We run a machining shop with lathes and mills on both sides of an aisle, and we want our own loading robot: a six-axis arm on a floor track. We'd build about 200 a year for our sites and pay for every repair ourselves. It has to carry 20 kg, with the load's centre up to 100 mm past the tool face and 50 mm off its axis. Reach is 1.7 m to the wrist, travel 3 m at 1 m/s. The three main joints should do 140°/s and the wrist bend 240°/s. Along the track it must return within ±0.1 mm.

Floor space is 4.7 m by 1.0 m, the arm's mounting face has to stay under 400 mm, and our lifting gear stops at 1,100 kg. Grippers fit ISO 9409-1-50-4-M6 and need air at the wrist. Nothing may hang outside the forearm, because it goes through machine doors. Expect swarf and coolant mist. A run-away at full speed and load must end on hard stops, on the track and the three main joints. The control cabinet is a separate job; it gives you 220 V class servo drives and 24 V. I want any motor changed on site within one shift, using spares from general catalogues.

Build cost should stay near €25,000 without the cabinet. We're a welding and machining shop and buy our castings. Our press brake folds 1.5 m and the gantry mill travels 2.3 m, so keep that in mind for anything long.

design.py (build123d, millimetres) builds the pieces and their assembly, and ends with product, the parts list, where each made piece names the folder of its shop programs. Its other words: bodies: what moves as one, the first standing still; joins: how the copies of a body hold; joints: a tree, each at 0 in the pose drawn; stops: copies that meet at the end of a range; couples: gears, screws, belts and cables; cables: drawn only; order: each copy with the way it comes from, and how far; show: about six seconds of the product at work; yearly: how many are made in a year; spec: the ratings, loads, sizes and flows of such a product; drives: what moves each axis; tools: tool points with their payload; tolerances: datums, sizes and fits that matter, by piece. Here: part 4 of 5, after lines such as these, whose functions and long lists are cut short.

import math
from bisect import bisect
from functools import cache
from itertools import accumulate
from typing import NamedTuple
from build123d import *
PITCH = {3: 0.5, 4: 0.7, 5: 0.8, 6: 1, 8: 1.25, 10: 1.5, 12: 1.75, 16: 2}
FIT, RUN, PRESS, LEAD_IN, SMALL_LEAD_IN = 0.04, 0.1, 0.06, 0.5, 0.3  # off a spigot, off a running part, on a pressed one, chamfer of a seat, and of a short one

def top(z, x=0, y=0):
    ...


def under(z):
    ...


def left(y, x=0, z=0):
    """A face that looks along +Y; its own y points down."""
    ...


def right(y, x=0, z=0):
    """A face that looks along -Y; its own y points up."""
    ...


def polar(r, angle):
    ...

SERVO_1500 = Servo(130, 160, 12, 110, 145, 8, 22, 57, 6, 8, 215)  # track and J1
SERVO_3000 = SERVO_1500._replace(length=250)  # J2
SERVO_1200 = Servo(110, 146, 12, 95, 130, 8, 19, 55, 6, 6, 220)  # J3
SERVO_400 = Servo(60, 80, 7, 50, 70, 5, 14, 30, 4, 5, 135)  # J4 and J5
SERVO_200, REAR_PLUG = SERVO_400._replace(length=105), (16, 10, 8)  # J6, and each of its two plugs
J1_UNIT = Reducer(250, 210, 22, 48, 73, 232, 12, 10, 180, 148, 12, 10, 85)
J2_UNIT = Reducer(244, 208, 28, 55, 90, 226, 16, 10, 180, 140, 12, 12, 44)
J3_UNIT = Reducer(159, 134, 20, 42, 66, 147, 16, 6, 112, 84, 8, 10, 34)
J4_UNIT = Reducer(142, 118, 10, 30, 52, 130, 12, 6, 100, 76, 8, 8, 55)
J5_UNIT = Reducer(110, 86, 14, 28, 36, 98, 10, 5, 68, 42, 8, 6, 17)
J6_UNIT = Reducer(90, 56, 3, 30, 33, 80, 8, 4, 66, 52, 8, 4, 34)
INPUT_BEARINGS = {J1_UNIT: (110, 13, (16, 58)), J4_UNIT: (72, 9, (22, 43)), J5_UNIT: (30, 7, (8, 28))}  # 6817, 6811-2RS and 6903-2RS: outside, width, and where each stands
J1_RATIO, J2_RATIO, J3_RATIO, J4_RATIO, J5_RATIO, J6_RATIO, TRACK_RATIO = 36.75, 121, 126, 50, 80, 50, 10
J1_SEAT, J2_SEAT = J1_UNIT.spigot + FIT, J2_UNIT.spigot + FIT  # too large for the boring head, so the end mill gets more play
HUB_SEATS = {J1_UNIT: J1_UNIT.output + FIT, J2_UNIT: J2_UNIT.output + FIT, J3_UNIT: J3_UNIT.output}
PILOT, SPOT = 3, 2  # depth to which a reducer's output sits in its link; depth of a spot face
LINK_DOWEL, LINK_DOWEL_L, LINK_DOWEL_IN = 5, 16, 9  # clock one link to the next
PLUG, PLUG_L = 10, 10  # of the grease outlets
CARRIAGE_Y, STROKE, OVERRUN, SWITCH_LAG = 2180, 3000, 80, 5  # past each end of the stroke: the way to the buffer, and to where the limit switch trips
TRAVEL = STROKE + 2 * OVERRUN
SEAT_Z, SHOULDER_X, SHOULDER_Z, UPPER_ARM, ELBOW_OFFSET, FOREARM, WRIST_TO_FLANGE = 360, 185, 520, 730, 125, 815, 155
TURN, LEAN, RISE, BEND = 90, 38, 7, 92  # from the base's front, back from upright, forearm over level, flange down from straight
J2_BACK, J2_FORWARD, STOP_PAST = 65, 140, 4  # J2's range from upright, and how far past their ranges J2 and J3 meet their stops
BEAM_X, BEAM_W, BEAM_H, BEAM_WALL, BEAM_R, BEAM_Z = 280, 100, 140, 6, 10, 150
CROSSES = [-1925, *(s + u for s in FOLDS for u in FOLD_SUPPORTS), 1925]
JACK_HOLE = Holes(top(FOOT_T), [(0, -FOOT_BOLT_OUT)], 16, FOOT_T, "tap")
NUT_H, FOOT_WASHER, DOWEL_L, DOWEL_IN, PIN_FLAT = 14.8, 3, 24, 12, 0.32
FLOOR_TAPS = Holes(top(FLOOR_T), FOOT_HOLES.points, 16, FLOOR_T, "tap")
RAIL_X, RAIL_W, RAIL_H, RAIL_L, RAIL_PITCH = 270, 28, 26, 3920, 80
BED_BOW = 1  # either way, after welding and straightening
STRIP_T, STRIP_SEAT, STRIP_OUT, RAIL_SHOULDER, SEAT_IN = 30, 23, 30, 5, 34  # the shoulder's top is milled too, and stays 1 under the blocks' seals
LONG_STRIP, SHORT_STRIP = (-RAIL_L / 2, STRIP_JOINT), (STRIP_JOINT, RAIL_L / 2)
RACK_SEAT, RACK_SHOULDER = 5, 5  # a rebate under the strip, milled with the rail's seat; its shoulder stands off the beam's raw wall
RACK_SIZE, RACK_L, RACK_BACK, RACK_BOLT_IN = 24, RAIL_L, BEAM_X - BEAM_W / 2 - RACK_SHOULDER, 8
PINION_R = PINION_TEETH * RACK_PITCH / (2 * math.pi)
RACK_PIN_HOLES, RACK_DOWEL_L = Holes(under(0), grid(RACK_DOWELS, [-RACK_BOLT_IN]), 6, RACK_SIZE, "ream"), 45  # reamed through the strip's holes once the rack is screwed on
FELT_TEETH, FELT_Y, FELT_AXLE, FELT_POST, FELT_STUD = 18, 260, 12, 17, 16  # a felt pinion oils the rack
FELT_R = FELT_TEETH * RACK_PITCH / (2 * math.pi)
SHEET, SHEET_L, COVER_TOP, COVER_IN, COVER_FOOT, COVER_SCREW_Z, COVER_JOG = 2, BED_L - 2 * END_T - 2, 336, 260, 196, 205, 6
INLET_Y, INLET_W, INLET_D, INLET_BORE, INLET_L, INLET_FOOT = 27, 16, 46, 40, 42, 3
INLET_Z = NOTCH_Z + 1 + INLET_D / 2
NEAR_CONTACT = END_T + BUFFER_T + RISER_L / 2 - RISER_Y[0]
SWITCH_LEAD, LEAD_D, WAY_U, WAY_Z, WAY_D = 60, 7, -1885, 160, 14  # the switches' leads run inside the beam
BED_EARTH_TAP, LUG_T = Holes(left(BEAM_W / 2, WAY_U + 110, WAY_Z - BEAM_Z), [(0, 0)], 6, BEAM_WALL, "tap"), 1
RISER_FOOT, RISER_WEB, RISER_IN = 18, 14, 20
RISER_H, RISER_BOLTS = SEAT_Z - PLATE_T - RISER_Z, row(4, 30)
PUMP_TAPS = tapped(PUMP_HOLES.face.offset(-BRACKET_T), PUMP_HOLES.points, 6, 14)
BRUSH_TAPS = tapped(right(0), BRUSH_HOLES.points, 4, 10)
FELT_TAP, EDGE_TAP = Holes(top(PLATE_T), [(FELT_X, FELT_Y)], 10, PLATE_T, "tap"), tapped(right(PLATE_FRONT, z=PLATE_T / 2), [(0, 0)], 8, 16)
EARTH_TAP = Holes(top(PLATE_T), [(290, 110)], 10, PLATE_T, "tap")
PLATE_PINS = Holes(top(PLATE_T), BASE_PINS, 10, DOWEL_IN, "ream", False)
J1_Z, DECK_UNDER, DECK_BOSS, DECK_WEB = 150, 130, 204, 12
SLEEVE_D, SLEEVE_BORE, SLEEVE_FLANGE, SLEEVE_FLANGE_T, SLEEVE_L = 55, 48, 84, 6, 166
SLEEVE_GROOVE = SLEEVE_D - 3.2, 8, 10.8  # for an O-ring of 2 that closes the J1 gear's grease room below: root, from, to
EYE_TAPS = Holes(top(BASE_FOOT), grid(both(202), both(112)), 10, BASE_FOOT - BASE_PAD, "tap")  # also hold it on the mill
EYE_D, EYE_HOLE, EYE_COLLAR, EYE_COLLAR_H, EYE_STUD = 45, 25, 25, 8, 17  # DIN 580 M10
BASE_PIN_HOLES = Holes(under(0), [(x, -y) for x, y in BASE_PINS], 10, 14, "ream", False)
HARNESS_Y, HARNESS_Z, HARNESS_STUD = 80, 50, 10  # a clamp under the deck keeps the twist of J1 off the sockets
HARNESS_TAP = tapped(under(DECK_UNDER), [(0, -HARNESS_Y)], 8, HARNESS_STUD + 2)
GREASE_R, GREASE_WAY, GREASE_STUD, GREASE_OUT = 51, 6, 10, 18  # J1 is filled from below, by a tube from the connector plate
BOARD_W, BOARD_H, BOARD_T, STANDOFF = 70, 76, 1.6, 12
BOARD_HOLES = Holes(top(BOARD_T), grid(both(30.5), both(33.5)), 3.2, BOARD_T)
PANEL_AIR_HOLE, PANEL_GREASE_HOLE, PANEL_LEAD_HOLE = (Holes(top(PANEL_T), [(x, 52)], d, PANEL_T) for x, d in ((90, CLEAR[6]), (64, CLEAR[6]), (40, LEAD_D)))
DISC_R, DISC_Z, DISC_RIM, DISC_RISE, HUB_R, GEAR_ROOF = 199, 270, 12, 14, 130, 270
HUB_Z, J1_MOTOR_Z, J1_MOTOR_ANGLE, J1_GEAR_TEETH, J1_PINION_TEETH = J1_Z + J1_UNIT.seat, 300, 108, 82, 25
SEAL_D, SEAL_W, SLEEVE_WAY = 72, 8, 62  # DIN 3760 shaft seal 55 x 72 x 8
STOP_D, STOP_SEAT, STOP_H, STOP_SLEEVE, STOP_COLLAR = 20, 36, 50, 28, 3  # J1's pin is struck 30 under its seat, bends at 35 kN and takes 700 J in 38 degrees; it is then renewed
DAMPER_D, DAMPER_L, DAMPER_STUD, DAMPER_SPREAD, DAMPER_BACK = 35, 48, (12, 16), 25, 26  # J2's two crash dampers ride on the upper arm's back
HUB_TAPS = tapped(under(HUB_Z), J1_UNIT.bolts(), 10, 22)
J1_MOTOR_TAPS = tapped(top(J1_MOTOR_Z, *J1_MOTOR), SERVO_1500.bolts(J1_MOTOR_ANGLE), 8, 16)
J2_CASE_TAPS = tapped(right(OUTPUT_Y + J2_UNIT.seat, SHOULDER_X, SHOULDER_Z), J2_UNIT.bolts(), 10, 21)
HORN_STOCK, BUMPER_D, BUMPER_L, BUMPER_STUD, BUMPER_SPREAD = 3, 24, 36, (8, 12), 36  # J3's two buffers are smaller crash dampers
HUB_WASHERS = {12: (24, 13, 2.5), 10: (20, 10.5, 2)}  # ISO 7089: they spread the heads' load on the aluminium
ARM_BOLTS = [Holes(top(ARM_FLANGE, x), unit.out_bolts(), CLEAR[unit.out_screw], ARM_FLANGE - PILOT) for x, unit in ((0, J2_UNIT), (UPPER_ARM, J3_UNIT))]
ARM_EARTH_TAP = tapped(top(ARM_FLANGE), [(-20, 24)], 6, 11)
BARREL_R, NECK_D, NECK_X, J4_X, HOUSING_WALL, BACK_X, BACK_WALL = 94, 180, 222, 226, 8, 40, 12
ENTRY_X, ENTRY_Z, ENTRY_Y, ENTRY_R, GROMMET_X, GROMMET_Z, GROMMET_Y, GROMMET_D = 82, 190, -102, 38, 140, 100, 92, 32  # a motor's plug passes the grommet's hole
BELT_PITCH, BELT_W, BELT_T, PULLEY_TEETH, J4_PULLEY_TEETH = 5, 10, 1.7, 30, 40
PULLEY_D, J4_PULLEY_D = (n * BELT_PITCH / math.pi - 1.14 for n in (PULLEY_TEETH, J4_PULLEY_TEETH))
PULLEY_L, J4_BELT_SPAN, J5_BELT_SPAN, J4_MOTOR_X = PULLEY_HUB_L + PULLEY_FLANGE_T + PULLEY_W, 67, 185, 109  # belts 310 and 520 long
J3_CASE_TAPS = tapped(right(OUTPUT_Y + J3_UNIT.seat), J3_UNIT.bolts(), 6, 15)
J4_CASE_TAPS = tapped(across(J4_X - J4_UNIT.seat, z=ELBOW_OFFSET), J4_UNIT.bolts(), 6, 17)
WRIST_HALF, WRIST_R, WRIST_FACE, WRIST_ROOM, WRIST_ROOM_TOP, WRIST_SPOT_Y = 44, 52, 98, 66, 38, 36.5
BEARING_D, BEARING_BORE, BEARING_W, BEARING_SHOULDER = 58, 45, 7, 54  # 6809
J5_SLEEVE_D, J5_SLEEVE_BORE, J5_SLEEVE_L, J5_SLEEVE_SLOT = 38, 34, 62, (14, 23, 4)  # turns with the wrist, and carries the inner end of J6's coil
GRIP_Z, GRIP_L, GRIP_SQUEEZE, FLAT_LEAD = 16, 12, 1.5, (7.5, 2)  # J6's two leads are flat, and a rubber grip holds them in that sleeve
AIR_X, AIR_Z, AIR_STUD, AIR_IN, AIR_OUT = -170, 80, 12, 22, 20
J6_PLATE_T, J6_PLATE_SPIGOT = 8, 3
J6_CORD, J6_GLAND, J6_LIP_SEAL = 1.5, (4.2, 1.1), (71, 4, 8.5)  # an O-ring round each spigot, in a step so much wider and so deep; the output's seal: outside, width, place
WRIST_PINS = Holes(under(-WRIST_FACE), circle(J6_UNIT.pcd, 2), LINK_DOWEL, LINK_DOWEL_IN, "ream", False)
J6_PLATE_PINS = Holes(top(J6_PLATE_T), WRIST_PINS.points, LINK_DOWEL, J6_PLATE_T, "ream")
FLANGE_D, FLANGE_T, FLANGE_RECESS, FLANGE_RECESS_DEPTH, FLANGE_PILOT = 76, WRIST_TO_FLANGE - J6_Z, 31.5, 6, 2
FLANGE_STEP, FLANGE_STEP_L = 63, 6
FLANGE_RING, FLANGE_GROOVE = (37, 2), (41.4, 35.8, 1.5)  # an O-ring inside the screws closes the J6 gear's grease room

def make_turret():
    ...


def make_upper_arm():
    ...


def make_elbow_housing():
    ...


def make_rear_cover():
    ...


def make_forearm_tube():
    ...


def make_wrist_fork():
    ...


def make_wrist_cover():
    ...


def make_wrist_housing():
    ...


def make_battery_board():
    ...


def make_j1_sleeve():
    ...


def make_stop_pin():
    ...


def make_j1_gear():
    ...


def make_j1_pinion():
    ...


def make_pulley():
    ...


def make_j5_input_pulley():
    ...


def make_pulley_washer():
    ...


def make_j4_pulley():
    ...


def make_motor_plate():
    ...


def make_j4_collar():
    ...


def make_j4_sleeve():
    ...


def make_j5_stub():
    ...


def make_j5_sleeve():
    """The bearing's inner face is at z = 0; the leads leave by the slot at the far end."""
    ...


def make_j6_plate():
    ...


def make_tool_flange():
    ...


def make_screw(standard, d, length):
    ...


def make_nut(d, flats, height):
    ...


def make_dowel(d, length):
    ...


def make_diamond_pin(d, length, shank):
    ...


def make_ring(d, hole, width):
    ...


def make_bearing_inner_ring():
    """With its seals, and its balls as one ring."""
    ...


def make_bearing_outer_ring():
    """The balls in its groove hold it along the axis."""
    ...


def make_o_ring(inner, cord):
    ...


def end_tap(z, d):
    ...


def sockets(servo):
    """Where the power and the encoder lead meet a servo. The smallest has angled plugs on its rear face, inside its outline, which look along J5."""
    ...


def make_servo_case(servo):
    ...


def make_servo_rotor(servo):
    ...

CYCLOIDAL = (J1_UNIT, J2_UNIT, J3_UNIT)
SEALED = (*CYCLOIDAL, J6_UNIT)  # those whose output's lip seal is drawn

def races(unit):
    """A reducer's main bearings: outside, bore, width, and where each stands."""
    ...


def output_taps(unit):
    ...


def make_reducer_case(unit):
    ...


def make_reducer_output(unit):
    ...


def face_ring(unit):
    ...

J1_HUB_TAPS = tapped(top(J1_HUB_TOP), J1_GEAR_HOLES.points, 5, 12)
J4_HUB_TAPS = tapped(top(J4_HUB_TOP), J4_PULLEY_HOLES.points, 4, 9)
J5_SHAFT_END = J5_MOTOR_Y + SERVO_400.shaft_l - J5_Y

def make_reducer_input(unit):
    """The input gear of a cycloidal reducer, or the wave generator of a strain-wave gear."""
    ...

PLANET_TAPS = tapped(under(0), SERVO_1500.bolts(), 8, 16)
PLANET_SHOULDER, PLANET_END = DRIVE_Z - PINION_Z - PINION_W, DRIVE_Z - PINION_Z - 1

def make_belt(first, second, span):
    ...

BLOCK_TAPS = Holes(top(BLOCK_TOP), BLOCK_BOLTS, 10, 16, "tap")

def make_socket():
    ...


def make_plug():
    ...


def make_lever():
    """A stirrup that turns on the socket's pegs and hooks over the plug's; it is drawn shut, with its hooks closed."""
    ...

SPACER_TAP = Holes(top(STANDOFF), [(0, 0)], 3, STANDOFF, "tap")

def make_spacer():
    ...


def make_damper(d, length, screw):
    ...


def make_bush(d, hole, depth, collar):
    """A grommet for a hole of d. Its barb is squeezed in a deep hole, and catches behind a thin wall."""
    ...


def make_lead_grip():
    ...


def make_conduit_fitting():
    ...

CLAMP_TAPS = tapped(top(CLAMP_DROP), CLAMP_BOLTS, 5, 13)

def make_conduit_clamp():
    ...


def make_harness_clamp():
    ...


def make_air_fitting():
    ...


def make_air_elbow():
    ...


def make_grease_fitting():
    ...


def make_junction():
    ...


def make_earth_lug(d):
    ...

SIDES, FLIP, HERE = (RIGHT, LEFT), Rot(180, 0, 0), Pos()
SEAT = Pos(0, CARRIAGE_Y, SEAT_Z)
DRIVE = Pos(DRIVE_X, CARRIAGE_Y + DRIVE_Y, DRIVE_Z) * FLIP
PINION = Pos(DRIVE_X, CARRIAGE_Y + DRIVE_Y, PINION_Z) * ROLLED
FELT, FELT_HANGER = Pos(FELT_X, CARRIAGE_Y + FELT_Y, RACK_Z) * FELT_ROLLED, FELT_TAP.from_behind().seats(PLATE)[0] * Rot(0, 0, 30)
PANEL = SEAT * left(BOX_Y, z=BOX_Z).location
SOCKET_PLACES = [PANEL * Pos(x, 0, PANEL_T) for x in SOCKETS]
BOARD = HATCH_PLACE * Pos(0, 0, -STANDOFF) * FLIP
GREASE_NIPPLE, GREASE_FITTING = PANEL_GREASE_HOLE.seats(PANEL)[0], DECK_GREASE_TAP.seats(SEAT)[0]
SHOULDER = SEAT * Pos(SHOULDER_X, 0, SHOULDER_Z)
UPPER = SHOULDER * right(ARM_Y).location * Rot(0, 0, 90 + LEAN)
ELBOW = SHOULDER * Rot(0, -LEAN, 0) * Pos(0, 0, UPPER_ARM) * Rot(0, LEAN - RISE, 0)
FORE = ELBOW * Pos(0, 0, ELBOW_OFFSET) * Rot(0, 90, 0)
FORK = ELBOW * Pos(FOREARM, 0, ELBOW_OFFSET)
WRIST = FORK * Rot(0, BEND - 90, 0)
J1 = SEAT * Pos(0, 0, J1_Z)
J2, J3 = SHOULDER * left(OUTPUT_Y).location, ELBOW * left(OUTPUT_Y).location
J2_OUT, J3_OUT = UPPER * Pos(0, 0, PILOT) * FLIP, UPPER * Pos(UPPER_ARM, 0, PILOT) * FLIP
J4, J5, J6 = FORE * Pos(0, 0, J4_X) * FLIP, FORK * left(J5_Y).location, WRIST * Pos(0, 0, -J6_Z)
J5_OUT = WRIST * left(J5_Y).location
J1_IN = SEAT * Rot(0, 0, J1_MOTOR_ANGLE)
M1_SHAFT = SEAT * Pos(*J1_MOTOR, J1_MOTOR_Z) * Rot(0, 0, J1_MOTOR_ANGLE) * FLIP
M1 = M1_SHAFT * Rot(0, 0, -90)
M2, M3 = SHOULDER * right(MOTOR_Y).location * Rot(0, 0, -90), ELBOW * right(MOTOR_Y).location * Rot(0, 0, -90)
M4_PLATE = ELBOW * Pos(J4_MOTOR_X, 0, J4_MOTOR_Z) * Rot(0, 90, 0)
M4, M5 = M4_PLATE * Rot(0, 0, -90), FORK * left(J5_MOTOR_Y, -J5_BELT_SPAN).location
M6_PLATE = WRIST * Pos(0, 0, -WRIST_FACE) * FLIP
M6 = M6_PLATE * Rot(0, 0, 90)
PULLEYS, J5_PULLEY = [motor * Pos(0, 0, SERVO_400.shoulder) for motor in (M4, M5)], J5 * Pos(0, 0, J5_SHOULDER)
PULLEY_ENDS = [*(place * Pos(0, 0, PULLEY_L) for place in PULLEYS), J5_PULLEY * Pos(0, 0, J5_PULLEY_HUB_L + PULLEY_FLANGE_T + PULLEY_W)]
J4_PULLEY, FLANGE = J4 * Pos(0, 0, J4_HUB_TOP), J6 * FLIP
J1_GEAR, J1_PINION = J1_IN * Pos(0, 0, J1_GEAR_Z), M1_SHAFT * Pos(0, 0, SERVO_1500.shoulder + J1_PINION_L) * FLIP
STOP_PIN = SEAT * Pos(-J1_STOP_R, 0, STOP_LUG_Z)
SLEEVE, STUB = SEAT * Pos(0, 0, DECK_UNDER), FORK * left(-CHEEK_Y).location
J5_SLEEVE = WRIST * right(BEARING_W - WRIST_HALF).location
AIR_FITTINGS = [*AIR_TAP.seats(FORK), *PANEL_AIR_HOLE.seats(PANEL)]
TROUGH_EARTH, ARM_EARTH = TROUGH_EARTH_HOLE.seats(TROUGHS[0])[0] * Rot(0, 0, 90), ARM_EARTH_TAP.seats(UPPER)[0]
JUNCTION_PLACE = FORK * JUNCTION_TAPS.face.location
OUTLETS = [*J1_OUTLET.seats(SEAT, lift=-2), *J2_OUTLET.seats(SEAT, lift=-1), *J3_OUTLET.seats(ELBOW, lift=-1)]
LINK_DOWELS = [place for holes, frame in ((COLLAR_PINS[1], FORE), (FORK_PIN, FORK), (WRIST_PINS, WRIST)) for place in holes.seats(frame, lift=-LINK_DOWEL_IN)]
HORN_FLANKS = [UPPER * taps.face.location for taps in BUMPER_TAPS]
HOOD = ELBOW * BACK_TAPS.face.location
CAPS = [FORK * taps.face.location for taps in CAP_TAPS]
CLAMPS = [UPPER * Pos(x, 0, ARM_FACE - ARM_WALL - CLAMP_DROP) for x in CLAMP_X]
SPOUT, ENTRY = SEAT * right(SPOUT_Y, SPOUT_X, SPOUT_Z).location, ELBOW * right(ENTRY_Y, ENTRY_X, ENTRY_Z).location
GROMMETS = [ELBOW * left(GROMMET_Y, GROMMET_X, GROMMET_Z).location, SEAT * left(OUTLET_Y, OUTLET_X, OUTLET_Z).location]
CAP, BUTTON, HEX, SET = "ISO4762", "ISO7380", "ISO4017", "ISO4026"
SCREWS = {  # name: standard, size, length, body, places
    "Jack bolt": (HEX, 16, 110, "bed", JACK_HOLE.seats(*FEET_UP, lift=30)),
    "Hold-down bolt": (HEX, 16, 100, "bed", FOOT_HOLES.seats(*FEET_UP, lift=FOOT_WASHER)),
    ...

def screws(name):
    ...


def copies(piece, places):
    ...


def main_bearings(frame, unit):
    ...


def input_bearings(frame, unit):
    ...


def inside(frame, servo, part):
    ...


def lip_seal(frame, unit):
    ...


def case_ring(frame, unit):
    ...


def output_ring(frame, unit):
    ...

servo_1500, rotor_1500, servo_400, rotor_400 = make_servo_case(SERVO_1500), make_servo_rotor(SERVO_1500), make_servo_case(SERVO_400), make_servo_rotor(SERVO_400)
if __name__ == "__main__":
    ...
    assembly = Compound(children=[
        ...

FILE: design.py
        GREASE_FITTING * make_grease_fitting(),  # Grease fitting
        *copies(make_screw(SET, PLUG, PLUG_L), OUTLETS),  # Grease outlet plug
        *copies(make_socket(), SOCKET_PLACES),  # Base socket
        *copies(make_plug(), SOCKET_PLACES),  # Base plug
        *copies(make_lever(), [place * Rot(0, 0, turn) for place in SOCKET_PLACES for turn in (0, 180)]),  # Socket lever
        *copies(make_spacer(), BOARD_HOLES.seats(BOARD, lift=-BOARD_T - STANDOFF)),  # Board spacer
        BOARD * make_battery_board(),  # Battery board
        SLEEVE * make_j1_sleeve(),  # J1 sleeve
        SLEEVE * Pos(0, 0, sum(SLEEVE_GROOVE[1:]) / 2) * make_o_ring(SLEEVE_GROOVE[0], 2),  # J1 sleeve O-ring
        HARNESS_TAP.seats(SEAT)[0] * make_harness_clamp(),  # Harness clamp
        SEAT * Pos(0, 0, GEAR_ROOF) * make_ring(SEAL_D + 0.2, SLEEVE_D - FIT, SEAL_W),  # J1 shaft seal
        J1 * make_reducer_case(J1_UNIT),  # J1 reducer case
        J1 * make_reducer_output(J1_UNIT),  # J1 reducer carrier
        J1_IN * Pos(0, 0, J1_Z) * make_reducer_input(J1_UNIT),  # J1 reducer input
        *main_bearings(J1, J1_UNIT),  # J1 main bearing
        *input_bearings(J1, J1_UNIT),  # J1 input bearing
        lip_seal(J1, J1_UNIT),  # J1 lip seal
        case_ring(J1, J1_UNIT),  # J1 case O-ring
        output_ring(J1, J1_UNIT),  # J1 carrier O-ring
        J1_GEAR * make_j1_gear(),  # J1 centre gear
        J1_PINION * make_j1_pinion(),  # J1 pinion
        M1 * servo_1500,  # J1 motor
        M1_SHAFT * rotor_1500,  # J1 motor rotor
        *inside(M1, SERVO_1500, "stator"),  # J1 motor stator
        *inside(M1, SERVO_1500, "bearing"),  # J1 motor bearing
        *inside(M1, SERVO_1500, "brake"),  # J1 motor brake
        *inside(M1, SERVO_1500, "encoder"),  # J1 motor encoder
        SEAT * make_turret(),  # Turret
        STOP_PIN * make_stop_pin(),  # Stop pin
        STOP_PIN * Pos(0, 0, STOP_COLLAR - STOP_H) * make_ring(STOP_SLEEVE, STOP_D - RUN, STOP_H - STOP_COLLAR - 1),  # Stop buffer
        *copies(make_conduit_fitting(), [SPOUT, ENTRY]),  # Conduit fitting
        J2 * make_reducer_case(J2_UNIT),  # J2 reducer case
        J2_OUT * make_reducer_output(J2_UNIT),  # J2 reducer carrier
        J2 * Rot(0, 0, 90) * make_reducer_input(J2_UNIT),  # J2 reducer input
        *main_bearings(J2, J2_UNIT),  # J2 main bearing
        lip_seal(J2, J2_UNIT),  # J2 lip seal
        case_ring(J2, J2_UNIT),  # J2 case O-ring
        output_ring(J2, J2_UNIT),  # J2 carrier O-ring
        M2 * make_servo_case(SERVO_3000),  # J2 motor
        M2 * make_servo_rotor(SERVO_3000),  # J2 motor rotor
        *inside(M2, SERVO_3000, "stator"),  # J2 motor stator
        *inside(M2, SERVO_3000, "bearing"),  # J2 motor bearing
        *inside(M2, SERVO_3000, "brake"),  # J2 motor brake
        *inside(M2, SERVO_3000, "encoder"),  # J2 motor encoder
        UPPER * make_upper_arm(),  # Upper arm
        *copies(make_damper(DAMPER_D, DAMPER_L, DAMPER_STUD), HORN_FLANKS[:2]),  # Crash damper
        *copies(make_damper(BUMPER_D, BUMPER_L, BUMPER_STUD), HORN_FLANKS[2:]),  # Horn buffer
        ARM_EARTH * make_earth_lug(ARM_EARTH_TAP.d),  # Arm earth lug
        *copies(make_ring(*HUB_WASHERS[12]), ARM_BOLTS[0].seats(UPPER)),  # J2 carrier washer
        *copies(make_ring(*HUB_WASHERS[10]), ARM_BOLTS[1].seats(UPPER)),  # J3 carrier washer
        *copies(make_conduit_clamp(), CLAMPS),  # Conduit clamp
        J3 * make_reducer_case(J3_UNIT),  # J3 reducer case
        J3_OUT * make_reducer_output(J3_UNIT),  # J3 reducer carrier
        J3 * Rot(0, 0, 90) * make_reducer_input(J3_UNIT),  # J3 reducer input
        *main_bearings(J3, J3_UNIT),  # J3 main bearing
        lip_seal(J3, J3_UNIT),  # J3 lip seal
        case_ring(J3, J3_UNIT),  # J3 case O-ring
        output_ring(J3, J3_UNIT),  # J3 carrier O-ring
        M3 * make_servo_case(SERVO_1200),  # J3 motor
        M3 * make_servo_rotor(SERVO_1200),  # J3 motor rotor
        *inside(M3, SERVO_1200, "stator"),  # J3 motor stator
        *inside(M3, SERVO_1200, "bearing"),  # J3 motor bearing
        *inside(M3, SERVO_1200, "brake"),  # J3 motor brake
        *inside(M3, SERVO_1200, "encoder"),  # J3 motor encoder
        ELBOW * make_elbow_housing(),  # Elbow housing
        HOOD * make_rear_cover(),  # Rear cover
        *copies(make_bush(GROMMET_D, GROMMET_D - 12, 10, 3), GROMMETS),  # Grommet
        J4 * make_reducer_case(J4_UNIT),  # J4 gear case
        J4 * make_reducer_output(J4_UNIT),  # J4 flexspline
        J4 * make_reducer_input(J4_UNIT),  # J4 wave generator
        *main_bearings(J4, J4_UNIT),  # J4 crossed roller bearing
        *input_bearings(J4, J4_UNIT),  # J4 input bearing
        J4_PULLEY * make_j4_pulley(),  # J4 pulley
        M4 * servo_400,  # J4 motor
        M4 * rotor_400,  # J4 motor rotor
        *inside(M4, SERVO_400, "stator"),  # J4 motor stator
        *inside(M4, SERVO_400, "bearing"),  # J4 motor bearing
        *inside(M4, SERVO_400, "brake"),  # J4 motor brake
        *inside(M4, SERVO_400, "encoder"),  # J4 motor encoder
        *copies(make_motor_plate(), [M4_PLATE, M5]),  # Motor plate
        *copies(make_pulley(), PULLEYS),  # Pulley
        *copies(make_pulley_washer(), PULLEY_ENDS),  # Pulley washer
        M4_PLATE * Pos(0, 0, SERVO_400.shoulder + PULLEY_L - BELT_W - 1) * make_belt(PULLEY_D, J4_PULLEY_D, J4_BELT_SPAN),  # J4 belt
        FORE * make_j4_collar(),  # J4 collar
        FORE * make_j4_sleeve(),  # J4 sleeve
        FORE * make_forearm_tube(),  # Forearm tube
        FORK * make_wrist_fork(),  # Wrist fork
        *copies(make_dowel(LINK_DOWEL, LINK_DOWEL_L), LINK_DOWELS[:3]),  # Link dowel
        LINK_DOWELS[3] * make_diamond_pin(LINK_DOWEL, LINK_DOWEL_L, LINK_DOWEL_IN),  # J6 diamond pin
        JUNCTION_PLACE * make_junction(),  # J6 junction
        *copies(make_wrist_cover(), CAPS),  # Wrist cover
        AIR_FITTINGS[0] * make_air_elbow(),  # Air elbow
        AIR_FITTINGS[1] * make_air_fitting(),  # Air fitting
        PANEL_AIR_HOLE.from_behind().seats(PANEL)[0] * make_nut(6, 10, 5.2),  # Air fitting nut
        M5 * servo_400,  # J5 motor
        M5 * rotor_400,  # J5 motor rotor
        *inside(M5, SERVO_400, "stator"),  # J5 motor stator
        *inside(M5, SERVO_400, "bearing"),  # J5 motor bearing
        *inside(M5, SERVO_400, "brake"),  # J5 motor brake
        *inside(M5, SERVO_400, "encoder"),  # J5 motor encoder
        PULLEYS[1] * Pos(0, 0, PULLEY_L - BELT_W - 1) * make_belt(PULLEY_D, PULLEY_D, J5_BELT_SPAN),  # J5 belt
        J5 * make_reducer_case(J5_UNIT),  # J5 gear case
        J5_OUT * make_reducer_output(J5_UNIT),  # J5 flexspline
        J5 * make_reducer_input(J5_UNIT),  # J5 wave generator
        *main_bearings(J5, J5_UNIT),  # J5 crossed roller bearing
        *input_bearings(J5, J5_UNIT),  # J5 input bearing
        J5_PULLEY * make_j5_input_pulley(),  # J5 input pulley
        STUB * make_j5_stub(),  # J5 stub
        FORK * left(-WRIST_HALF).location * make_bearing_inner_ring(),  # J5 bearing inner ring
        FORK * left(-WRIST_HALF).location * make_bearing_outer_ring(),  # J5 bearing outer ring
        WRIST * make_wrist_housing(),  # Wrist housing
        J5_SLEEVE * make_j5_sleeve(),  # J5 sleeve
        J5_SLEEVE * Pos(0, 0, GRIP_Z) * make_lead_grip(),  # Lead grip
        M6_PLATE * make_j6_plate(),  # J6 plate
        M6 * make_servo_case(SERVO_200),  # J6 motor
        M6 * make_servo_rotor(SERVO_200),  # J6 motor rotor
        *inside(M6, SERVO_200, "stator"),  # J6 motor stator
        *inside(M6, SERVO_200, "bearing"),  # J6 motor bearing
        *inside(M6, SERVO_200, "brake"),  # J6 motor brake
        *inside(M6, SERVO_200, "encoder"),  # J6 motor encoder
        J6 * make_reducer_case(J6_UNIT),  # J6 gear case
        J6 * make_reducer_output(J6_UNIT),  # J6 flexspline
        J6 * Rot(0, 0, -90) * make_reducer_input(J6_UNIT),  # J6 wave generator
        *main_bearings(J6, J6_UNIT),  # J6 crossed roller bearing
        J6 * Pos(0, 0, J6_LIP_SEAL[2]) * make_ring(J6_LIP_SEAL[0] + 0.2, J6_UNIT.output - FIT, J6_LIP_SEAL[1]),  # J6 lip seal
        M6_PLATE * Pos(0, 0, J6_PLATE_T - J6_GLAND[1] / 2) * make_o_ring(J6_UNIT.spigot, J6_CORD),  # J6 case O-ring
        M6_PLATE * Pos(0, 0, J6_GLAND[1] / 2) * make_o_ring(SERVO_200.spigot, J6_CORD),  # J6 motor O-ring
        FLANGE * Pos(0, 0, FLANGE_GROOVE[2] / 2) * make_o_ring(*FLANGE_RING),  # Flange O-ring
        FLANGE * make_tool_flange(),  # Tool flange
        *screws("Jack bolt"),  # Jack bolt
        *screws("Hold-down bolt"),  # Hold-down bolt
        *screws("End plate bolt"),  # End plate bolt
        *screws("Buffer screw"),  # Buffer screw
        *screws("Rail screw"),  # Rail screw
        *screws("Rack screw"),  # Rack screw
        *screws("Side cover screw"),  # Side cover screw
        *screws("Sheet screw"),  # Sheet screw
        *screws("Inlet screw"),  # Inlet screw
        *screws("Bed earth screw"),  # Bed earth screw
        *screws("Trough earth screw"),  # Trough earth screw
        *screws("Switch bracket screw"),  # Switch bracket screw
        *screws("Switch screw"),  # Switch screw
        *screws("Block screw"),  # Block screw
        *screws("Riser screw"),  # Riser screw
        *screws("Drive plate screw, thread lock"),  # Drive plate screw, thread lock
        *screws("Adjuster block screw"),  # Adjuster block screw
        *screws("Mesh pull screw"),  # Mesh pull screw
        *screws("Mesh stop screw, thread lock"),  # Mesh stop screw, thread lock
        *screws("Track reducer screw"),  # Track reducer screw
        *screws("Track motor screw"),  # Track motor screw
        *screws("Track pinion screw, thread lock"),  # Track pinion screw, thread lock
        *screws("Pump screw"),  # Pump screw
        *screws("Bracket screw, thread lock"),  # Bracket screw, thread lock
        *screws("Chain end screw"),  # Chain end screw
        *screws("Earth screw"),  # Earth screw
        *screws("Flag screw"),  # Flag screw
        *screws("Brush bracket screw"),  # Brush bracket screw
        *screws("Rack brush screw"),  # Rack brush screw
        *screws("Base screw"),  # Base screw
        *screws("Connector plate screw, thread lock"),  # Connector plate screw, thread lock
        *screws("Socket screw"),  # Socket screw
        *screws("Hatch screw"),  # Hatch screw
        *screws("Spacer screw"),  # Spacer screw
        *screws("Board screw"),  # Board screw
        *screws("Sleeve screw"),  # Sleeve screw
        *screws("J1 carrier screw"),  # J1 carrier screw
        *screws("J1 case screw"),  # J1 case screw
        *screws("J1 gear screw, thread lock"),  # J1 gear screw, thread lock
        *screws("J1 pinion screw, thread lock"),  # J1 pinion screw, thread lock
        *screws("J1 motor screw"),  # J1 motor screw
        *screws("Stop pin screw, thread lock"),  # Stop pin screw, thread lock
        *screws("J2 case screw"),  # J2 case screw
        *screws("J2 motor screw, thread sealant"),  # J2 motor screw, thread sealant
        *screws("Spout set screw, thread lock"),  # Spout set screw, thread lock
        *screws("J2 input screw, thread lock"),  # J2 input screw, thread lock
        *screws("J2 carrier screw"),  # J2 carrier screw
        *screws("J3 carrier screw"),  # J3 carrier screw
        *screws("Grease plug, thread sealant"),  # Grease plug, thread sealant
        *screws("Clamp screw"),  # Clamp screw
        *screws("Arm earth screw"),  # Arm earth screw
        *screws("J3 case screw"),  # J3 case screw
        *screws("J3 motor screw, thread sealant"),  # J3 motor screw, thread sealant
        *screws("J3 input screw, thread lock"),  # J3 input screw, thread lock
        *screws("J4 case screw"),  # J4 case screw
        *screws("J4 pulley screw, thread lock"),  # J4 pulley screw, thread lock
        *screws("J4 motor screw"),  # J4 motor screw
        *screws("J4 motor pulley screw, thread lock"),  # J4 motor pulley screw, thread lock
        *screws("J4 plate screw"),  # J4 plate screw
        *screws("Rear cover screw"),  # Rear cover screw
        *screws("Elbow plug"),  # Elbow plug
        *screws("Entry set screw, thread lock"),  # Entry set screw, thread lock
        *screws("Collar screw"),  # Collar screw
        *screws("Tube screw"),  # Tube screw
        *screws("Fork screw"),  # Fork screw
        *screws("Tube plug"),  # Tube plug
        *screws("Fork plug"),  # Fork plug
        *screws("J5 case screw"),  # J5 case screw
        *screws("J5 pulley screw, thread lock"),  # J5 pulley screw, thread lock
        *screws("J5 motor screw"),  # J5 motor screw
        *screws("J5 motor pulley screw, thread lock"),  # J5 motor pulley screw, thread lock
        *screws("J5 plate screw"),  # J5 plate screw
        *screws("Stub screw"),  # Stub screw
        *screws("Junction screw"),  # Junction screw
        *screws("Wrist cover screw"),  # Wrist cover screw
        *screws("J5 output screw"),  # J5 output screw
        *screws("J6 motor screw"),  # J6 motor screw
        *screws("J6 case screw"),  # J6 case screw
        *screws("J6 input screw, thread lock"),  # J6 input screw, thread lock
        *screws("Flange screw"),  # Flange screw
    ])


def point(frame, *at):
    return [round(v, 3) for v in (frame * Pos(*(at or (0, 0, 0)))).position]


def way(frame, *along):
    return [round(v, 6) + 0 for v in (frame * Pos(*(along or (0, 0, 1)))).position - frame.position]


def some(name, *numbers):
    return [f"{name}-{k}" for k in numbers]


def every(name, count=1):
    return some(name, *range(1, (len(SCREWS[name][4]) if name in SCREWS else count) + 1))


def one(*names):
    return [f"{name}-1" for name in names]


def in_motor(*axes):
    return [name for axis in axes for name in (*one(f"{axis} motor stator", f"{axis} motor brake", f"{axis} motor encoder"), *every(f"{axis} motor bearing", 2))]


def threads(*sets):
    return [{"male": False, "d": h.d, "pitch": PITCH[h.d], "from": point(m), "to": point(m, 0, 0, -h.depth)} for h in sets for m in h.mouths()]


def stud(d, length):
    return [{"male": True, "d": d, "pitch": PITCH[d], "from": [0, 0, 0], "to": [0, 0, -length]}]


def made(material, finish, *names):
    return {name: {"folder": name.lower().replace(" ", "_"), "material": material, "finish": finish} for name in names}


def bought(what, material, finish, grams, **more):
    return {"bought": what, "material": material, "finish": finish, "grams": grams, **more}


def servo_set(axis, servo, rating, grams):
    what = f"AC servo motor {rating}, absolute multi-turn encoder, shaft seal, frame {servo.frame}"
    return {f"{axis} motor": bought(what, "aluminium", "black paint", round(0.24 * grams)), f"{axis} motor stator": bought(what, "steel", "copper", round(0.32 * grams)),
            f"{axis} motor bearing": bought(what, "steel", "steel", 130 if servo.frame > 100 else 40), f"{axis} motor brake": bought(what, "steel", "zinc steel", round(0.11 * grams)),
            f"{axis} motor encoder": bought(what, "plastic", "green plastic", round(0.01 * grams)),
            f"{axis} motor rotor": bought(what, "steel", "steel", round(0.28 * grams), threads=threads(end_tap(servo.shaft_l, servo.end_screw)))}


def unit_parts(axis, unit):
    names = ("reducer case", "reducer carrier", "reducer input", "main bearing") if unit in CYCLOIDAL else ("gear case", "flexspline", "wave generator", "crossed roller bearing")
    return [f"{axis} {name}" for name in names]

def reducer_set(axis, unit, what, grams, *input_taps, finish="steel"):
    case, output, inlet, bearing = unit_parts(axis, unit)
    return {case: bought(what, "steel", finish, round(0.38 * grams)), output: bought(what, "steel", "steel", round(0.46 * grams), threads=threads(output_taps(unit))),
            inlet: bought(what, "steel", "steel", round(0.08 * grams), threads=threads(*input_taps)), bearing: bought(what, "steel", "steel", round(0.08 * grams / len(races(unit)[3]))),
            **({f"{axis} lip seal": bought(what, "rubber NBR", "black rubber", round(unit.output / 10))} if unit in SEALED else {}),
            **({f"{axis} input bearing": bought(what, "steel", "steel", {J1_UNIT: 270, J4_UNIT: 85, J5_UNIT: 18}[unit])} if unit in INPUT_BEARINGS else {})}


WHITE, ORANGE = "#eeeeec paint", "#f2521b paint"
PLANETARY, GUIDE, DRAG = "planetary gearbox 10:1, size 90, 3 arcmin", "flanged guide block for size 30 profile rail, with end seals", "closed drag chain 35 x 75, R150, with lids that open, and end brackets"
OILER, BALL_BEARING = "electric oil pump 24 V 20 W, 2 l, with level switch and distributor", "deep-groove ball bearing 6809-2RS"
CONNECTOR = "heavy-duty connector, size 16B, keyed, latched, with earth contact; modular insert of 6 poles 690 V 40 A and 20 poles 500 V 16 A, or insert of 40 poles 10 A"
SADDLE, FELT_SET, SENSOR = "rubber-lined saddle clamp 40", "felt lubricating pinion module 2, 18 teeth, helical, on its hollow axle M10", "inductive proximity switch 24 V, normally closed, 8 mm"
PIECES = {
    **made("mild steel S235", WHITE, "Beam", "Cross member", "Rail strip", "Short rail strip", "Rack strip", "Short rack strip", "Beam cap", "Sole", "Foot", "Gusset", "Floor plate", "End plate", "Far end plate",
           "Tail trough", "Riser", "Carriage plate", "Drive plate", "Adjuster block", "Chain bracket", "Pump stand"),
    **made("mild steel S235", "#4a4c50 steel", "Splice pad"),
    **made("mild steel S235", "blackened steel", "Pinion washer"),
    **made("mild steel S235", "zinc steel", "Switch bracket", "Switch flag", "Brush bracket", "Motor plate"),
    **made("mild steel S235", "#b9a777 steel", "Connector plate"),
    **made("steel DC01", WHITE, "Side cover", "Trough", "Inlet trough"),
    **made("steel DC01", "#d2d4d7 paint", "Floor sheet", "Rack floor sheet"),
    **made("steel DC01", "zinc steel", "Pulley washer", "Battery hatch"),
    **made("case-hardening steel 16MnCr5", "steel", "J1 centre gear", "J1 pinion"),
    **made("ductile iron", ORANGE, "Base", "Turret"),
    **made("aluminium A356", ORANGE, "Upper arm", "Elbow housing", "Rear cover", "Forearm tube", "Wrist fork", "Wrist cover", "Wrist housing"),
    **made("aluminium 6061-T6", ORANGE, "J4 collar", "J6 plate"),
    **made("aluminium 6061-T6", "aluminium", "Pulley", "J4 pulley", "J5 input pulley", "J4 sleeve", "J5 sleeve"),
    **made("steel C45", "blackened steel", "J1 sleeve", "J5 stub", "Tool flange"),
    **made("alloy steel 42CrMo4", "blackened steel", "Stop pin"),
    **made("FR4", "green plastic", "Battery board"),
    **{name: {"bought": f"{kind} M{d}x{length}", "finish": "zinc steel" if kind == BUTTON or name == "Jack bolt" else "blackened steel"} for name, (kind, d, length, _, _) in SCREWS.items()},
    "Lock nut": {"bought": "ISO4032 M16", "finish": "zinc steel"},
    "Foot washer": {"bought": "ISO7089 M16", "finish": "blackened steel"},
    "Drive plate washer": bought("thick washer DIN 7349 M10, 200 HV", "steel", "blackened steel", 13),
    "J2 carrier washer": {"bought": "ISO7089 M12", "finish": "blackened steel"},
    "J3 carrier washer": {"bought": "ISO7089 M10", "finish": "blackened steel"},
    **{name: {"bought": "ISO7040 M5", "finish": "zinc steel"} for name in ("Chain end nut", "Inlet nut")},
    **{name: {"bought": "ISO4032 M6", "finish": "zinc steel"} for name in ("Trough earth nut", "Air fitting nut", "Grease nipple nut")},
    **{name: bought(f"crimped earth lug M{d}, 6 mm2, with biting teeth", "copper", "zinc steel", 4) for name, d in (("Earth lug", EARTH_TAP.d), ("Bed earth lug", BED_EARTH_TAP.d), ("Arm earth lug", ARM_EARTH_TAP.d))},
    "J1 sleeve O-ring": bought(f"O-ring {SLEEVE_GROOVE[0]:.0f} x 2, NBR", "rubber NBR", "black rubber", 1),
    "Base dowel": {"bought": f"ISO2338 10x{DOWEL_L}"},
    "Diamond pin": bought(f"diamond locating pin 10 x {DOWEL_L}, shank m6, hardened and ground", "steel", "steel", 12),
    "Rack dowel": {"bought": f"ISO2338 {RACK_PIN_HOLES.d}x{RACK_DOWEL_L}"},
    "Link dowel": {"bought": f"ISO2338 {LINK_DOWEL}x{LINK_DOWEL_L}"},
    "J6 diamond pin": bought(f"diamond locating pin {LINK_DOWEL} x {LINK_DOWEL_L}, shank m6, hardened and ground", "steel", "steel", 2),
    "Eye bolt": bought("lifting eye bolt DIN 580 M10", "steel", "zinc steel", 105, threads=stud(EYE_TAPS.d, EYE_STUD)),
    "Buffer": bought("cellular polyurethane buffer 70 x 46 x 50 on a steel back, 250 J in 28 mm", "rubber", "black rubber", 310),
    "Rail": bought("profile rail size 30, hardened and ground", "steel", "#55585c steel", 17550),
    "Rack": bought("helical rack module 2, 24 x 24, matched set of two lengths of 1960, drilled to order, hardened and ground", "steel", "blackened steel", 15900),
    "Track pinion": bought("helical pinion module 2, 30 teeth, bore 22 with keyway, case-hardened, flanks ground to quality 6", "steel", "steel", 610),
    "Felt pinion": bought(FELT_SET, "felt", "#d9d2bd felt", 8),
    "Felt pinion axle": bought(FELT_SET, "steel", "zinc steel", 240, threads=stud(FELT_TAP.d, FELT_STUD)),
    "Guide block": bought(GUIDE, "steel", "steel", 1090, threads=threads(BLOCK_TAPS)),
    "Block seal": bought(GUIDE, "plastic", "#8c1c2c plastic", 16),
    "Inlet clamp": bought(SADDLE, "aluminium", "aluminium", 75),
    "Inlet clamp lining": bought(SADDLE, "rubber", "black rubber", 20),
    **{name: bought(SENSOR, "plastic", "black plastic", 45) for name in ("Limit switch", "Home switch")},
    "Rack brush": bought("block brush 24 x 10, nylon bristles 35 long, with two M4 threads in its back", "plastic", "black plastic", 18, threads=threads(BRUSH_TAPS)),
    "Drag chain": bought(DRAG, "plastic", "black plastic", 8300),
    "Drag chain loop": bought(DRAG, "plastic", "black plastic", 2900),
    "Chain end": bought(DRAG, "plastic", "black plastic", 120),
    "Chain end tie bar": bought(DRAG, "aluminium", "aluminium", 18),
    "Track reducer case": bought(PLANETARY, "steel", "black paint", 3900, threads=threads(PLANET_TAPS)),
    "Track reducer sun": bought(PLANETARY, "steel", "steel", 500),
    "Track reducer carrier": bought(PLANETARY, "steel", "steel", 1700, threads=threads(end_tap(PLANET_END, SERVO_1500.end_screw))),
    "Oil tank": bought(OILER, "plastic", "clear", 1900),
    "Oil pump": bought(OILER, "plastic", "black plastic", 1500, threads=threads(PUMP_TAPS)),
    "Base socket": bought(CONNECTOR, "aluminium", "grey paint", 240),
    "Base plug": bought(CONNECTOR, "aluminium", "grey paint", 310),
    "Socket lever": bought(CONNECTOR, "steel", "zinc steel", 25),
    "Board spacer": bought(f"hexagon spacer M3 x {STANDOFF}, tapped through", "brass", "brass", 2, threads=threads(SPACER_TAP)),
    "J1 shaft seal": bought("shaft seal DIN 3760 55 x 72 x 8, NBR", "rubber NBR", "black rubber", 22),
    "Stop buffer": bought(f"polyurethane tube {STOP_SLEEVE} x {STOP_D}, 90 Shore A, cut to length", "rubber", "black rubber", 17),
    "Crash damper": bought(f"single-use crash damper {DAMPER_D} x {DAMPER_L}, co-polyester elastomer on an M12 screw, 670 J in 25 mm, 44 kN", "steel", "black plastic", 63, threads=stud(*DAMPER_STUD)),
    "Horn buffer": bought(f"single-use crash damper {BUMPER_D} x {BUMPER_L}, co-polyester elastomer on an M8 screw, 230 J in 19 mm, 21 kN", "steel", "black plastic", 23, threads=stud(*BUMPER_STUD)),
    "Grease outlet plug": bought(f"hexagon socket plug M{PLUG} x {PLUG_L}, with thread sealant", "steel", "zinc steel", 5, threads=stud(PLUG, PLUG_L)),
    "Grease nipple": bought("bulkhead grease nipple M6, with a tail for grease tube 6", "steel", "zinc steel", 8, threads=stud(GREASE_WAY, AIR_STUD)),
    "Grease fitting": bought("straight compression fitting M6 for grease tube 6, with thread sealant", "brass", "brass", 13, threads=stud(GREASE_WAY, GREASE_STUD)),
    "J6 junction": bought("pair of keyed plugs on a foot, 6 poles 250 V 10 A and 9 poles, with strain relief", "plastic", "black plastic", 20),
    "Conduit fitting": bought("split end sleeve with retaining groove, for corrugated conduit 50, PA6", "plastic", "black plastic", 25),
    "Conduit clamp": bought("clamp for corrugated conduit 50", "plastic", "black plastic", 140, threads=threads(CLAMP_TAPS)),
    "Harness clamp": bought("rubber-lined cable clamp 40 on a hexagon stand-off with M8 stud", "steel", "zinc steel", 130, threads=stud(HARNESS_TAP.d, HARNESS_STUD)),
    "Lead grip": bought(f"slit sealing insert {J5_SLEEVE_BORE} for flat cables, NBR", "rubber NBR", "black rubber", 13),
    "Grommet": bought(f"slit cable grommet {GROMMET_D}, NBR", "rubber NBR", "black rubber", 8),
    **{name: bought(f"push-in cable bush {d}, NBR", "rubber NBR", "black rubber", 1) for name, d in (("Switch lead bush", LEAD_D), ("Lead bush", WAY_D))},
    "Air elbow": bought("swivel air elbow M6 for tube 6 x 4, push-in in front and barbed behind", "brass", "chrome", 24, threads=stud(6, AIR_STUD)),
    "Air fitting": bought("bulkhead air fitting M6 for tube 6 x 4, push-in in front and barbed behind", "brass", "chrome", 14, threads=stud(6, AIR_STUD)),
    "J4 belt": bought("toothed belt HTD 5M, 310 long, 10 wide", "rubber", "black rubber", 13),
    "J5 belt": bought("toothed belt HTD 5M, 520 long, 10 wide", "rubber", "black rubber", 20),
    "J5 bearing inner ring": bought(BALL_BEARING, "steel", "steel", 16),
    "J5 bearing outer ring": bought(BALL_BEARING, "steel", "steel", 24),
    **{f"{axis} {seat} O-ring": bought(f"O-ring {d:.0f} x 2, NBR", "rubber NBR", "black rubber", 2) for axis, unit in zip(("J1", "J2", "J3"), CYCLOIDAL) for seat, d in (("case", unit.spigot - 3.2), ("carrier", face_ring(unit)))},
    **{name: bought(f"O-ring {d} x {cord}, NBR", "rubber NBR", "black rubber", 1)
       for name, d, cord in (("J6 case O-ring", J6_UNIT.spigot, J6_CORD), ("J6 motor O-ring", SERVO_200.spigot, J6_CORD), ("Flange O-ring", *FLANGE_RING))},
    **servo_set("Track", SERVO_1500, "1.5 kW 220 V 3000 rpm 4.8 N m, 24 V brake 8 N m", 8200),
    **servo_set("J1", SERVO_1500, "1.5 kW 220 V 3000 rpm 4.8 N m, 24 V brake 10 N m", 8200),
    **servo_set("J2", SERVO_3000, "3 kW 220 V 3000 rpm 9.6 N m, 24 V brake 16 N m", 12500),
    **servo_set("J3", SERVO_1200, "1.2 kW 220 V 3000 rpm 3.8 N m, 24 V brake 8 N m", 6500),
    **servo_set("J4", SERVO_400, "400 W 220 V 3000 rpm 1.27 N m, 24 V brake 1.5 N m", 1700),
    **servo_set("J5", SERVO_400, "400 W 220 V 3000 rpm 1.27 N m, 24 V brake 1.3 N m", 1700),
    **servo_set("J6", SERVO_200, "200 W 220 V 3000 rpm 0.64 N m, 24 V brake 1.3 N m, keyed plugs at the rear", 1250),
    **reducer_set("J1", J1_UNIT, "hollow cycloidal reducer 100C, 36.75:1, with angular-contact main bearings for 2450 N m and a ball-borne centre tube", 19500, J1_HUB_TAPS),
    **reducer_set("J2", J2_UNIT, "cycloidal reducer 110E, 121:1, with angular-contact main bearings", 17400),
    **reducer_set("J3", J3_UNIT, "cycloidal reducer 42N, 126:1, with angular-contact main bearings", 6300),
    **reducer_set("J4", J4_UNIT, "hollow strain wave gear size 32, 50:1, with crossed roller bearing and two sealed input bearings", 3100, J4_HUB_TAPS),
    **reducer_set("J5", J5_UNIT, "strain wave gear size 25, 80:1, with crossed roller bearing and an input shaft on two sealed bearings", 1500, end_tap(J5_SHAFT_END, SERVO_400.end_screw)),
    **reducer_set("J6", J6_UNIT, "strain wave gear size 20, 50:1, with crossed roller bearing", 980, finish=ORANGE),
}
PIECES["Foot"]["threads"], PIECES["Floor plate"]["threads"] = threads(JACK_HOLE), threads(FLOOR_TAPS)

BODIES = {
    "bed": one("Beam"),
    "carriage": [*every("Guide block", 4), *every("Block seal", 4), *every("Riser", 4), *one("Base dowel", "Diamond pin"), *every("Eye bolt", 4), *every("Base socket", 2), *every("Base plug", 2), *every("Socket lever", 4), *every("Board spacer", 4), "Chain end-2", *in_motor("Track"),
                 *every("Chain end nut", 2), *every("Drive plate washer", 4), "Adjuster block-1", *every("J1 input bearing", 2), "Air fitting-1", "Chain end tie bar-2", "Switch lead bush-4", *every("Brush bracket", 2), *every("Rack brush", 2),
                 *one("Air fitting nut", "Earth lug", "J1 sleeve O-ring", "Harness clamp", "Felt pinion axle", "Battery hatch", "Grease nipple", "Grease nipple nut", "Grease fitting"),
                 *one("Carriage plate", "Drive plate", "Track reducer case", "Track motor", "Oil tank", "Oil pump", "Pump stand", "Chain bracket", "Drag chain loop", "Switch flag", "Base", "Connector plate", "Battery board", "J1 sleeve", "J1 reducer carrier", "J1 carrier O-ring")],
    "pinion": one("Track reducer carrier", "Track pinion", "Pinion washer"),
    "felt pinion": one("Felt pinion"),
    "track rotor": one("Track motor rotor", "Track reducer sun"),
    "turret": [*one("Turret", "J1 reducer case", "J1 case O-ring", "J1 shaft seal", "J1 motor", "Stop pin", "Stop buffer", "Conduit fitting", "J2 reducer case", "J2 case O-ring", "J2 motor"), "Grommet-2", *every("Grease outlet plug", 2),
               *every("J1 main bearing", 2), *every("J2 main bearing", 2), *one("J1 lip seal", "J2 lip seal"), *in_motor("J1", "J2")],
    "J1 input": one("J1 reducer input", "J1 centre gear"),
    "J1 rotor": [*one("J1 motor rotor", "J1 pinion"), "Pinion washer-2"],
    "J2 rotor": one("J2 motor rotor", "J2 reducer input"),
    "upper arm": [*one("Upper arm", "J2 reducer carrier", "J2 carrier O-ring", "J3 reducer carrier", "J3 carrier O-ring", "Arm earth lug"), *every("Crash damper", 2), *every("Horn buffer", 2), *every("Conduit clamp", 2),
                  *every("J2 carrier washer", J2_UNIT.out_count), *every("J3 carrier washer", J3_UNIT.out_count)],
    "elbow": [*one("Elbow housing", "Rear cover", "Grommet", "J3 reducer case", "J3 case O-ring", "J3 motor", "J4 gear case", "J4 crossed roller bearing", "J4 motor", "Motor plate", "J4 belt"), "Conduit fitting-2",
              *every("J3 main bearing", 2), "J3 lip seal-1", "J4 input bearing-2", "Grease outlet plug-3", *in_motor("J3", "J4")],
    "J3 rotor": one("J3 motor rotor", "J3 reducer input"),
    "J4 input": one("J4 wave generator", "J4 pulley"),
    "J4 rotor": one("J4 motor rotor", "Pulley", "Pulley washer"),
    "forearm": [*one("Forearm tube", "J4 flexspline", "J4 collar", "J4 sleeve", "Wrist fork", "Air elbow", "J5 motor", "J5 belt", "J5 gear case", "J5 crossed roller bearing", "J5 stub", "J5 bearing inner ring"), "Motor plate-2",
                *every("Wrist cover", 2), *every("Link dowel", 2), "J4 input bearing-1", "J5 input bearing-2", "J6 junction-1", *in_motor("J5")],
    "J5 input": ["J5 wave generator-1", "J5 input pulley-1", "Pulley washer-3"],
    "J5 rotor": ["J5 motor rotor-1", "Pulley-2", "Pulley washer-2"],
    "wrist": [*one("Wrist housing", "J5 flexspline", "J5 bearing outer ring", "J6 plate", "J6 motor", "J6 gear case", "J6 crossed roller bearing", "J5 input bearing", "J6 diamond pin"), "Link dowel-3", *in_motor("J6"),
              *one("J5 sleeve", "Lead grip", "J6 lip seal", "J6 case O-ring", "J6 motor O-ring")],
    "J6 rotor": one("J6 motor rotor", "J6 wave generator"),
    "flange": one("Tool flange", "Flange O-ring", "J6 flexspline"),
}
for screw_name, (_, _, _, screw_body, _) in SCREWS.items():
    BODIES[screw_body] += every(screw_name)

# MIG fillets of 4 mm make the bed one weldment; the splice pads have them on their upright edges only, clear of the covers.
# The strips are stitched on, 80 in every 240, left and right in turn from the middle outward; the bed is then straightened to the beams' tolerance, and milled last
WELDS = [*((c, b) for c in every("Cross member", len(CROSSES)) for b in every("Beam", 2)), *zip(one("Rail strip", "Short rail strip", "Rack strip", "Short rack strip"), some("Beam", 1, 1, 2, 2)),
         *zip(every("Sole", 4), some("Beam", 1, 1, 2, 2)),
         *zip(every("Beam cap", 4), some("Beam", 2, 1, 1, 2)), *zip(every("Splice pad", 4), some("Beam", 1, 1, 2, 2)), *((f"Foot-{k + 1}", f"Beam-{k // 5 + 1}") for k in range(10)),
         *((f"Gusset-{k + 1}", other) for k in range(20) for other in (f"Foot-{k // 2 + 1}", f"Beam-{k // 10 + 1}")), one("Tail trough", "Far end plate")]
# Bushes and grommets are pushed in and hold by their barbs
PRESSED = [("Base dowel-1", "Carriage plate-1"), ("Diamond pin-1", "Carriage plate-1"), ("J1 shaft seal-1", "Turret-1"), *zip(every("Rack dowel", 4), one(*["Rack strip"] * 3, "Short rack strip")),
           *zip([*every("Link dowel", 3), "J6 diamond pin-1"], one("J4 collar", "Wrist fork", "Wrist housing", "Wrist housing")), ("Switch lead bush-4", "Connector plate-1"),
           *(one(f"{axis} lip seal", f"{axis} reducer case") for axis in ("J1", "J2", "J3")),
           *((bush, "Beam-1") for bush in (*every("Switch lead bush", 3), "Lead bush-1")), ("Lead bush-2", "Inlet trough-1"),
           ("Grommet-1", "Elbow housing-1"), ("Grommet-2", "Turret-1"), ("J4 sleeve-1", "J4 collar-1"), ("J5 bearing inner ring-1", "J5 stub-1"),
           one("J5 sleeve", "Wrist housing"), one("Lead grip", "J5 sleeve"), one("J6 lip seal", "J6 gear case")]


def places(band, *spots):
    """Plane faces, each given by a point on it, that are held to plus or minus band."""
    return {"general": "ISO 2768-mK", "features": [{"at": list(at), "place": band} for at in spots]}


def registers(*seats, pins=None):
    """Bores held to H7, each given by the face that it goes into and its diameter, and the places of pin holes."""
    bores = [{"at": point(face.location, 0, 0, -1.5), "d": d, "size": "H7", "ra": 1.6} for face, d in seats]
    holes = [{"at": point(mouth, 0, 0, -1.5), "d": pins.d, "size": "H7", "position": 0.08} for mouth in (pins.mouths() if pins else ())]
    return {"general": "ISO 2768-mK", "features": [*bores, *holes]}


RAIL_SEAT_SPOTS, RACK_SEAT_SPOTS = [(RAIL_W / 3, STRIP_SEAT), (-RAIL_W / 2, STRIP_SEAT + 1)], [(RAIL_X - RACK_BACK + RACK_BOLT_IN, RACK_SEAT), (RAIL_X - RACK_BACK, RACK_SEAT / 2)]
TOLERANCES = {
    "Base": registers((top(J1_Z + PILOT), HUB_SEATS[J1_UNIT]), pins=BASE_PIN_HOLES),
    "Carriage plate": registers(pins=PLATE_PINS),
    "Turret": registers((HUB_TAPS.face, J1_SEAT), (J2_CASE_TAPS.face, J2_SEAT)),
    "Upper arm": registers(*((under(0).shift_origin((x, 0, 0)), HUB_SEATS[unit]) for x, unit in ((0, J2_UNIT), (UPPER_ARM, J3_UNIT)))),
    "Elbow housing": registers((J3_CASE_TAPS.face, J3_UNIT.spigot), (J4_CASE_TAPS.face, J4_UNIT.spigot)),
    "Tool flange": registers((top(FLANGE_T), FLANGE_RECESS)),
    "Wrist housing": registers((right(-WRIST_HALF), BEARING_D), pins=WRIST_PINS),
    "J6 plate": registers(pins=J6_PLATE_PINS),
    **{name: places(0.02, *((sum(span) / 2, *spot) for spot in RAIL_SEAT_SPOTS)) for name, span in (("Rail strip", LONG_STRIP), ("Short rail strip", SHORT_STRIP))},
    **{name: places(0.02, *((sum(span) / 2, *spot) for spot in RAIL_SEAT_SPOTS + RACK_SEAT_SPOTS)) for name, span in (("Rack strip", LONG_STRIP), ("Short rack strip", SHORT_STRIP))},
    "Beam": places(BED_BOW, (0, 0, BEAM_H / 2), (0, BEAM_W / 2, 0)),
    "Riser": {**places(0.02, (0, RISER_IN, RISER_H)), "datums": [[0, 0, 0]]},
}
# The J1 motor's register is placed from the reducer's, so that the gears' centre distance holds to 0.03 either way
TOLERANCES["Turret"]["datums"] = [[(J1_SEAT / 2 + HUB_R) / 2, 0, HUB_Z], [J1_SEAT / 2, 0, HUB_Z + 12]]
TOLERANCES["Turret"]["features"].append({"at": point(J1_MOTOR_TAPS.face.location, 0, 0, -3), "d": SERVO_1500.spigot, "size": "H7", "position": 0.06, "ra": 1.6})
TOLERANCES["Tool flange"]["features"].append({"at": [FLANGE_STEP / 2, 0, FLANGE_T - FLANGE_STEP_L / 2], "size": "h8"})


def hinge(name, on, moves, frame, *limits, axis=(0, 0, 1)):
    return {"name": name, "type": "hinge", "on": on, "moves": moves, "at": point(frame), "axis": way(frame, *axis), **({"range": list(limits)} if limits else {})}


NEAR_STOP = NEAR_CONTACT - CARRIAGE_Y
J3_DOWN = LEAN - RISE  # from the forearm square to the upper arm
# The track's range runs from buffer to buffer. Its switches trip 75 before each, and the drive stops the loaded carriage from 1 m/s in 65; the buffers take
# a run-away at full speed, and the blocks stay on the rails through their stroke. J1 meets its stop 7 degrees past its range, and with 20 kg at full
# reach and speed (700 J) turns 6 more; J2 and J3 meet theirs 4 past; J2 (485 J, and 150 more from its weight) turns 8 more, and J3 (140 J and 55) 9 more.
JOINTS = [
    {"name": "track", "type": "slide", "on": "bed", "moves": "carriage", "at": point(SEAT), "axis": [0, 1, 0], "range": [NEAR_STOP, NEAR_STOP + TRAVEL]},
    hinge("J1", "carriage", "turret", J1, -165 - TURN, 165 - TURN),
    hinge("J2", "turret", "upper arm", SHOULDER, LEAN - J2_BACK, LEAN + J2_FORWARD, axis=(0, 1, 0)),
    hinge("J3", "upper arm", "elbow", ELBOW, -110 - J3_DOWN, 75 - J3_DOWN, axis=(0, 1, 0)),
    hinge("J4", "elbow", "forearm", FORE * Pos(0, 0, J4_X), -180, 180),
    hinge("J5", "forearm", "wrist", FORK, -115 - BEND, 115 - BEND, axis=(0, 1, 0)),
    hinge("J6", "wrist", "flange", FLANGE, -360, 360),
    hinge("pinion", "carriage", "pinion", PINION), hinge("felt pinion", "carriage", "felt pinion", FELT), hinge("track rotor", "carriage", "track rotor", DRIVE * FLIP),
    hinge("J1 input", "turret", "J1 input", J1), hinge("J1 rotor", "turret", "J1 rotor", M1 * FLIP), hinge("J2 rotor", "turret", "J2 rotor", J2), hinge("J3 rotor", "elbow", "J3 rotor", J3),
    hinge("J4 input", "elbow", "J4 input", J4 * FLIP), hinge("J4 rotor", "elbow", "J4 rotor", M4), hinge("J5 input", "forearm", "J5 input", J5), hinge("J5 rotor", "forearm", "J5 rotor", M5),
    hinge("J6 rotor", "wrist", "J6 rotor", M6),
]


def geared(follows, drive, ratio, *between):
    return {"follows": follows, "drive": drive, "ratio": ratio, "between": one(*between), "unit": True}


COUPLES = [
    {"follows": "pinion", "drive": "track", "ratio": math.degrees(1 / PINION_R), "between": one("Track pinion", "Rack")},
    {"follows": "felt pinion", "drive": "track", "ratio": math.degrees(1 / FELT_R), "between": one("Felt pinion", "Rack")},
    geared("track rotor", "pinion", TRACK_RATIO, "Track reducer sun", "Track reducer carrier"),
    geared("J1 input", "J1", -J1_RATIO, "J1 reducer input", "J1 reducer carrier"),
    {"follows": "J1 rotor", "drive": "J1 input", "ratio": -J1_GEAR_TEETH / J1_PINION_TEETH, "between": one("J1 pinion", "J1 centre gear")},
    geared("J2 rotor", "J2", J2_RATIO, "J2 reducer input", "J2 reducer carrier"),
    geared("J3 rotor", "J3", -J3_RATIO, "J3 reducer input", "J3 reducer carrier"),
    geared("J4 input", "J4", -J4_RATIO, "J4 wave generator", "J4 flexspline"),
    {"follows": "J4 rotor", "drive": "J4 input", "between": one("Pulley", "J4 pulley"), "belt": "J4 belt-1"},
    geared("J5 input", "J5", -J5_RATIO, "J5 wave generator", "J5 flexspline"),
    {"follows": "J5 rotor", "drive": "J5 input", "between": ["Pulley-2", "J5 input pulley-1"], "belt": "J5 belt-1"},
    geared("J6 rotor", "J6", -J6_RATIO, "J6 wave generator", "J6 flexspline"),
]
# J1 and J5 reach their speeds at 3010 and 3200 rpm, over the motors' rated 3000 and within their top speed; all others at 3000 or less
DRIVES = [{"joint": joint, "by": one(f"{axis} motor", f"{axis} motor rotor"), "rated": rated, "peak": peak, "speed": speed, "brake": True} for joint, axis, rated, peak, speed in (
    ("track", "Track", 1400, 4200, 1000), ("J1", "J1", 480, 1200, 150), ("J2", "J2", 980, 2400, 140), ("J3", "J3", 405, 1030, 142), ("J4", "J4", 65, 195, 270), ("J5", "J5", 63, 137, 240), ("J6", "J6", 25, 56, 360))]


def run(body, frame, *points):
    return [(body, Vector(point(frame, *p))) for p in points]


def headings(stops):
    spots = [p for _, p in stops]
    legs = [(b - a).normalized() for a, b in zip(spots, spots[1:])]
    return [legs[0], *((a + b).normalized() for a, b in zip(legs, legs[1:])), legs[-1]]


def cable(d, stops, finish="black rubber"):
    return {"d": d, "finish": finish, "through": [[body, [round(v, 1) for v in p], [round(v, 3) for v in along]] for (body, p), along in zip(stops, headings(stops))]}


def strand(stops, radius, angle):
    """One lead of a bundle, which keeps its place round the bundle's middle."""
    out, side = [], Vector(1, 0.01, 0)
    for (body, p), along in zip(stops, headings(stops)):
        side = (side - along * side.dot(along)).normalized()
        u, v = polar(radius, angle)
        out.append((body, p + side * u + along.cross(side) * v))
    return out


def to_motor(body, frame, servo, k, straight=25):
    x, y, z = sockets(servo)[k]
    return run(body, frame, (x + straight, y, z), (x, y, z))


def in_inlet(x, z):
    """A lead's place in the inlet's clamp, from outside inward."""
    return run("bed", HERE, (x, SHEET, INLET_Z + z), (x, SHEET + INLET_L, INLET_Z + z))
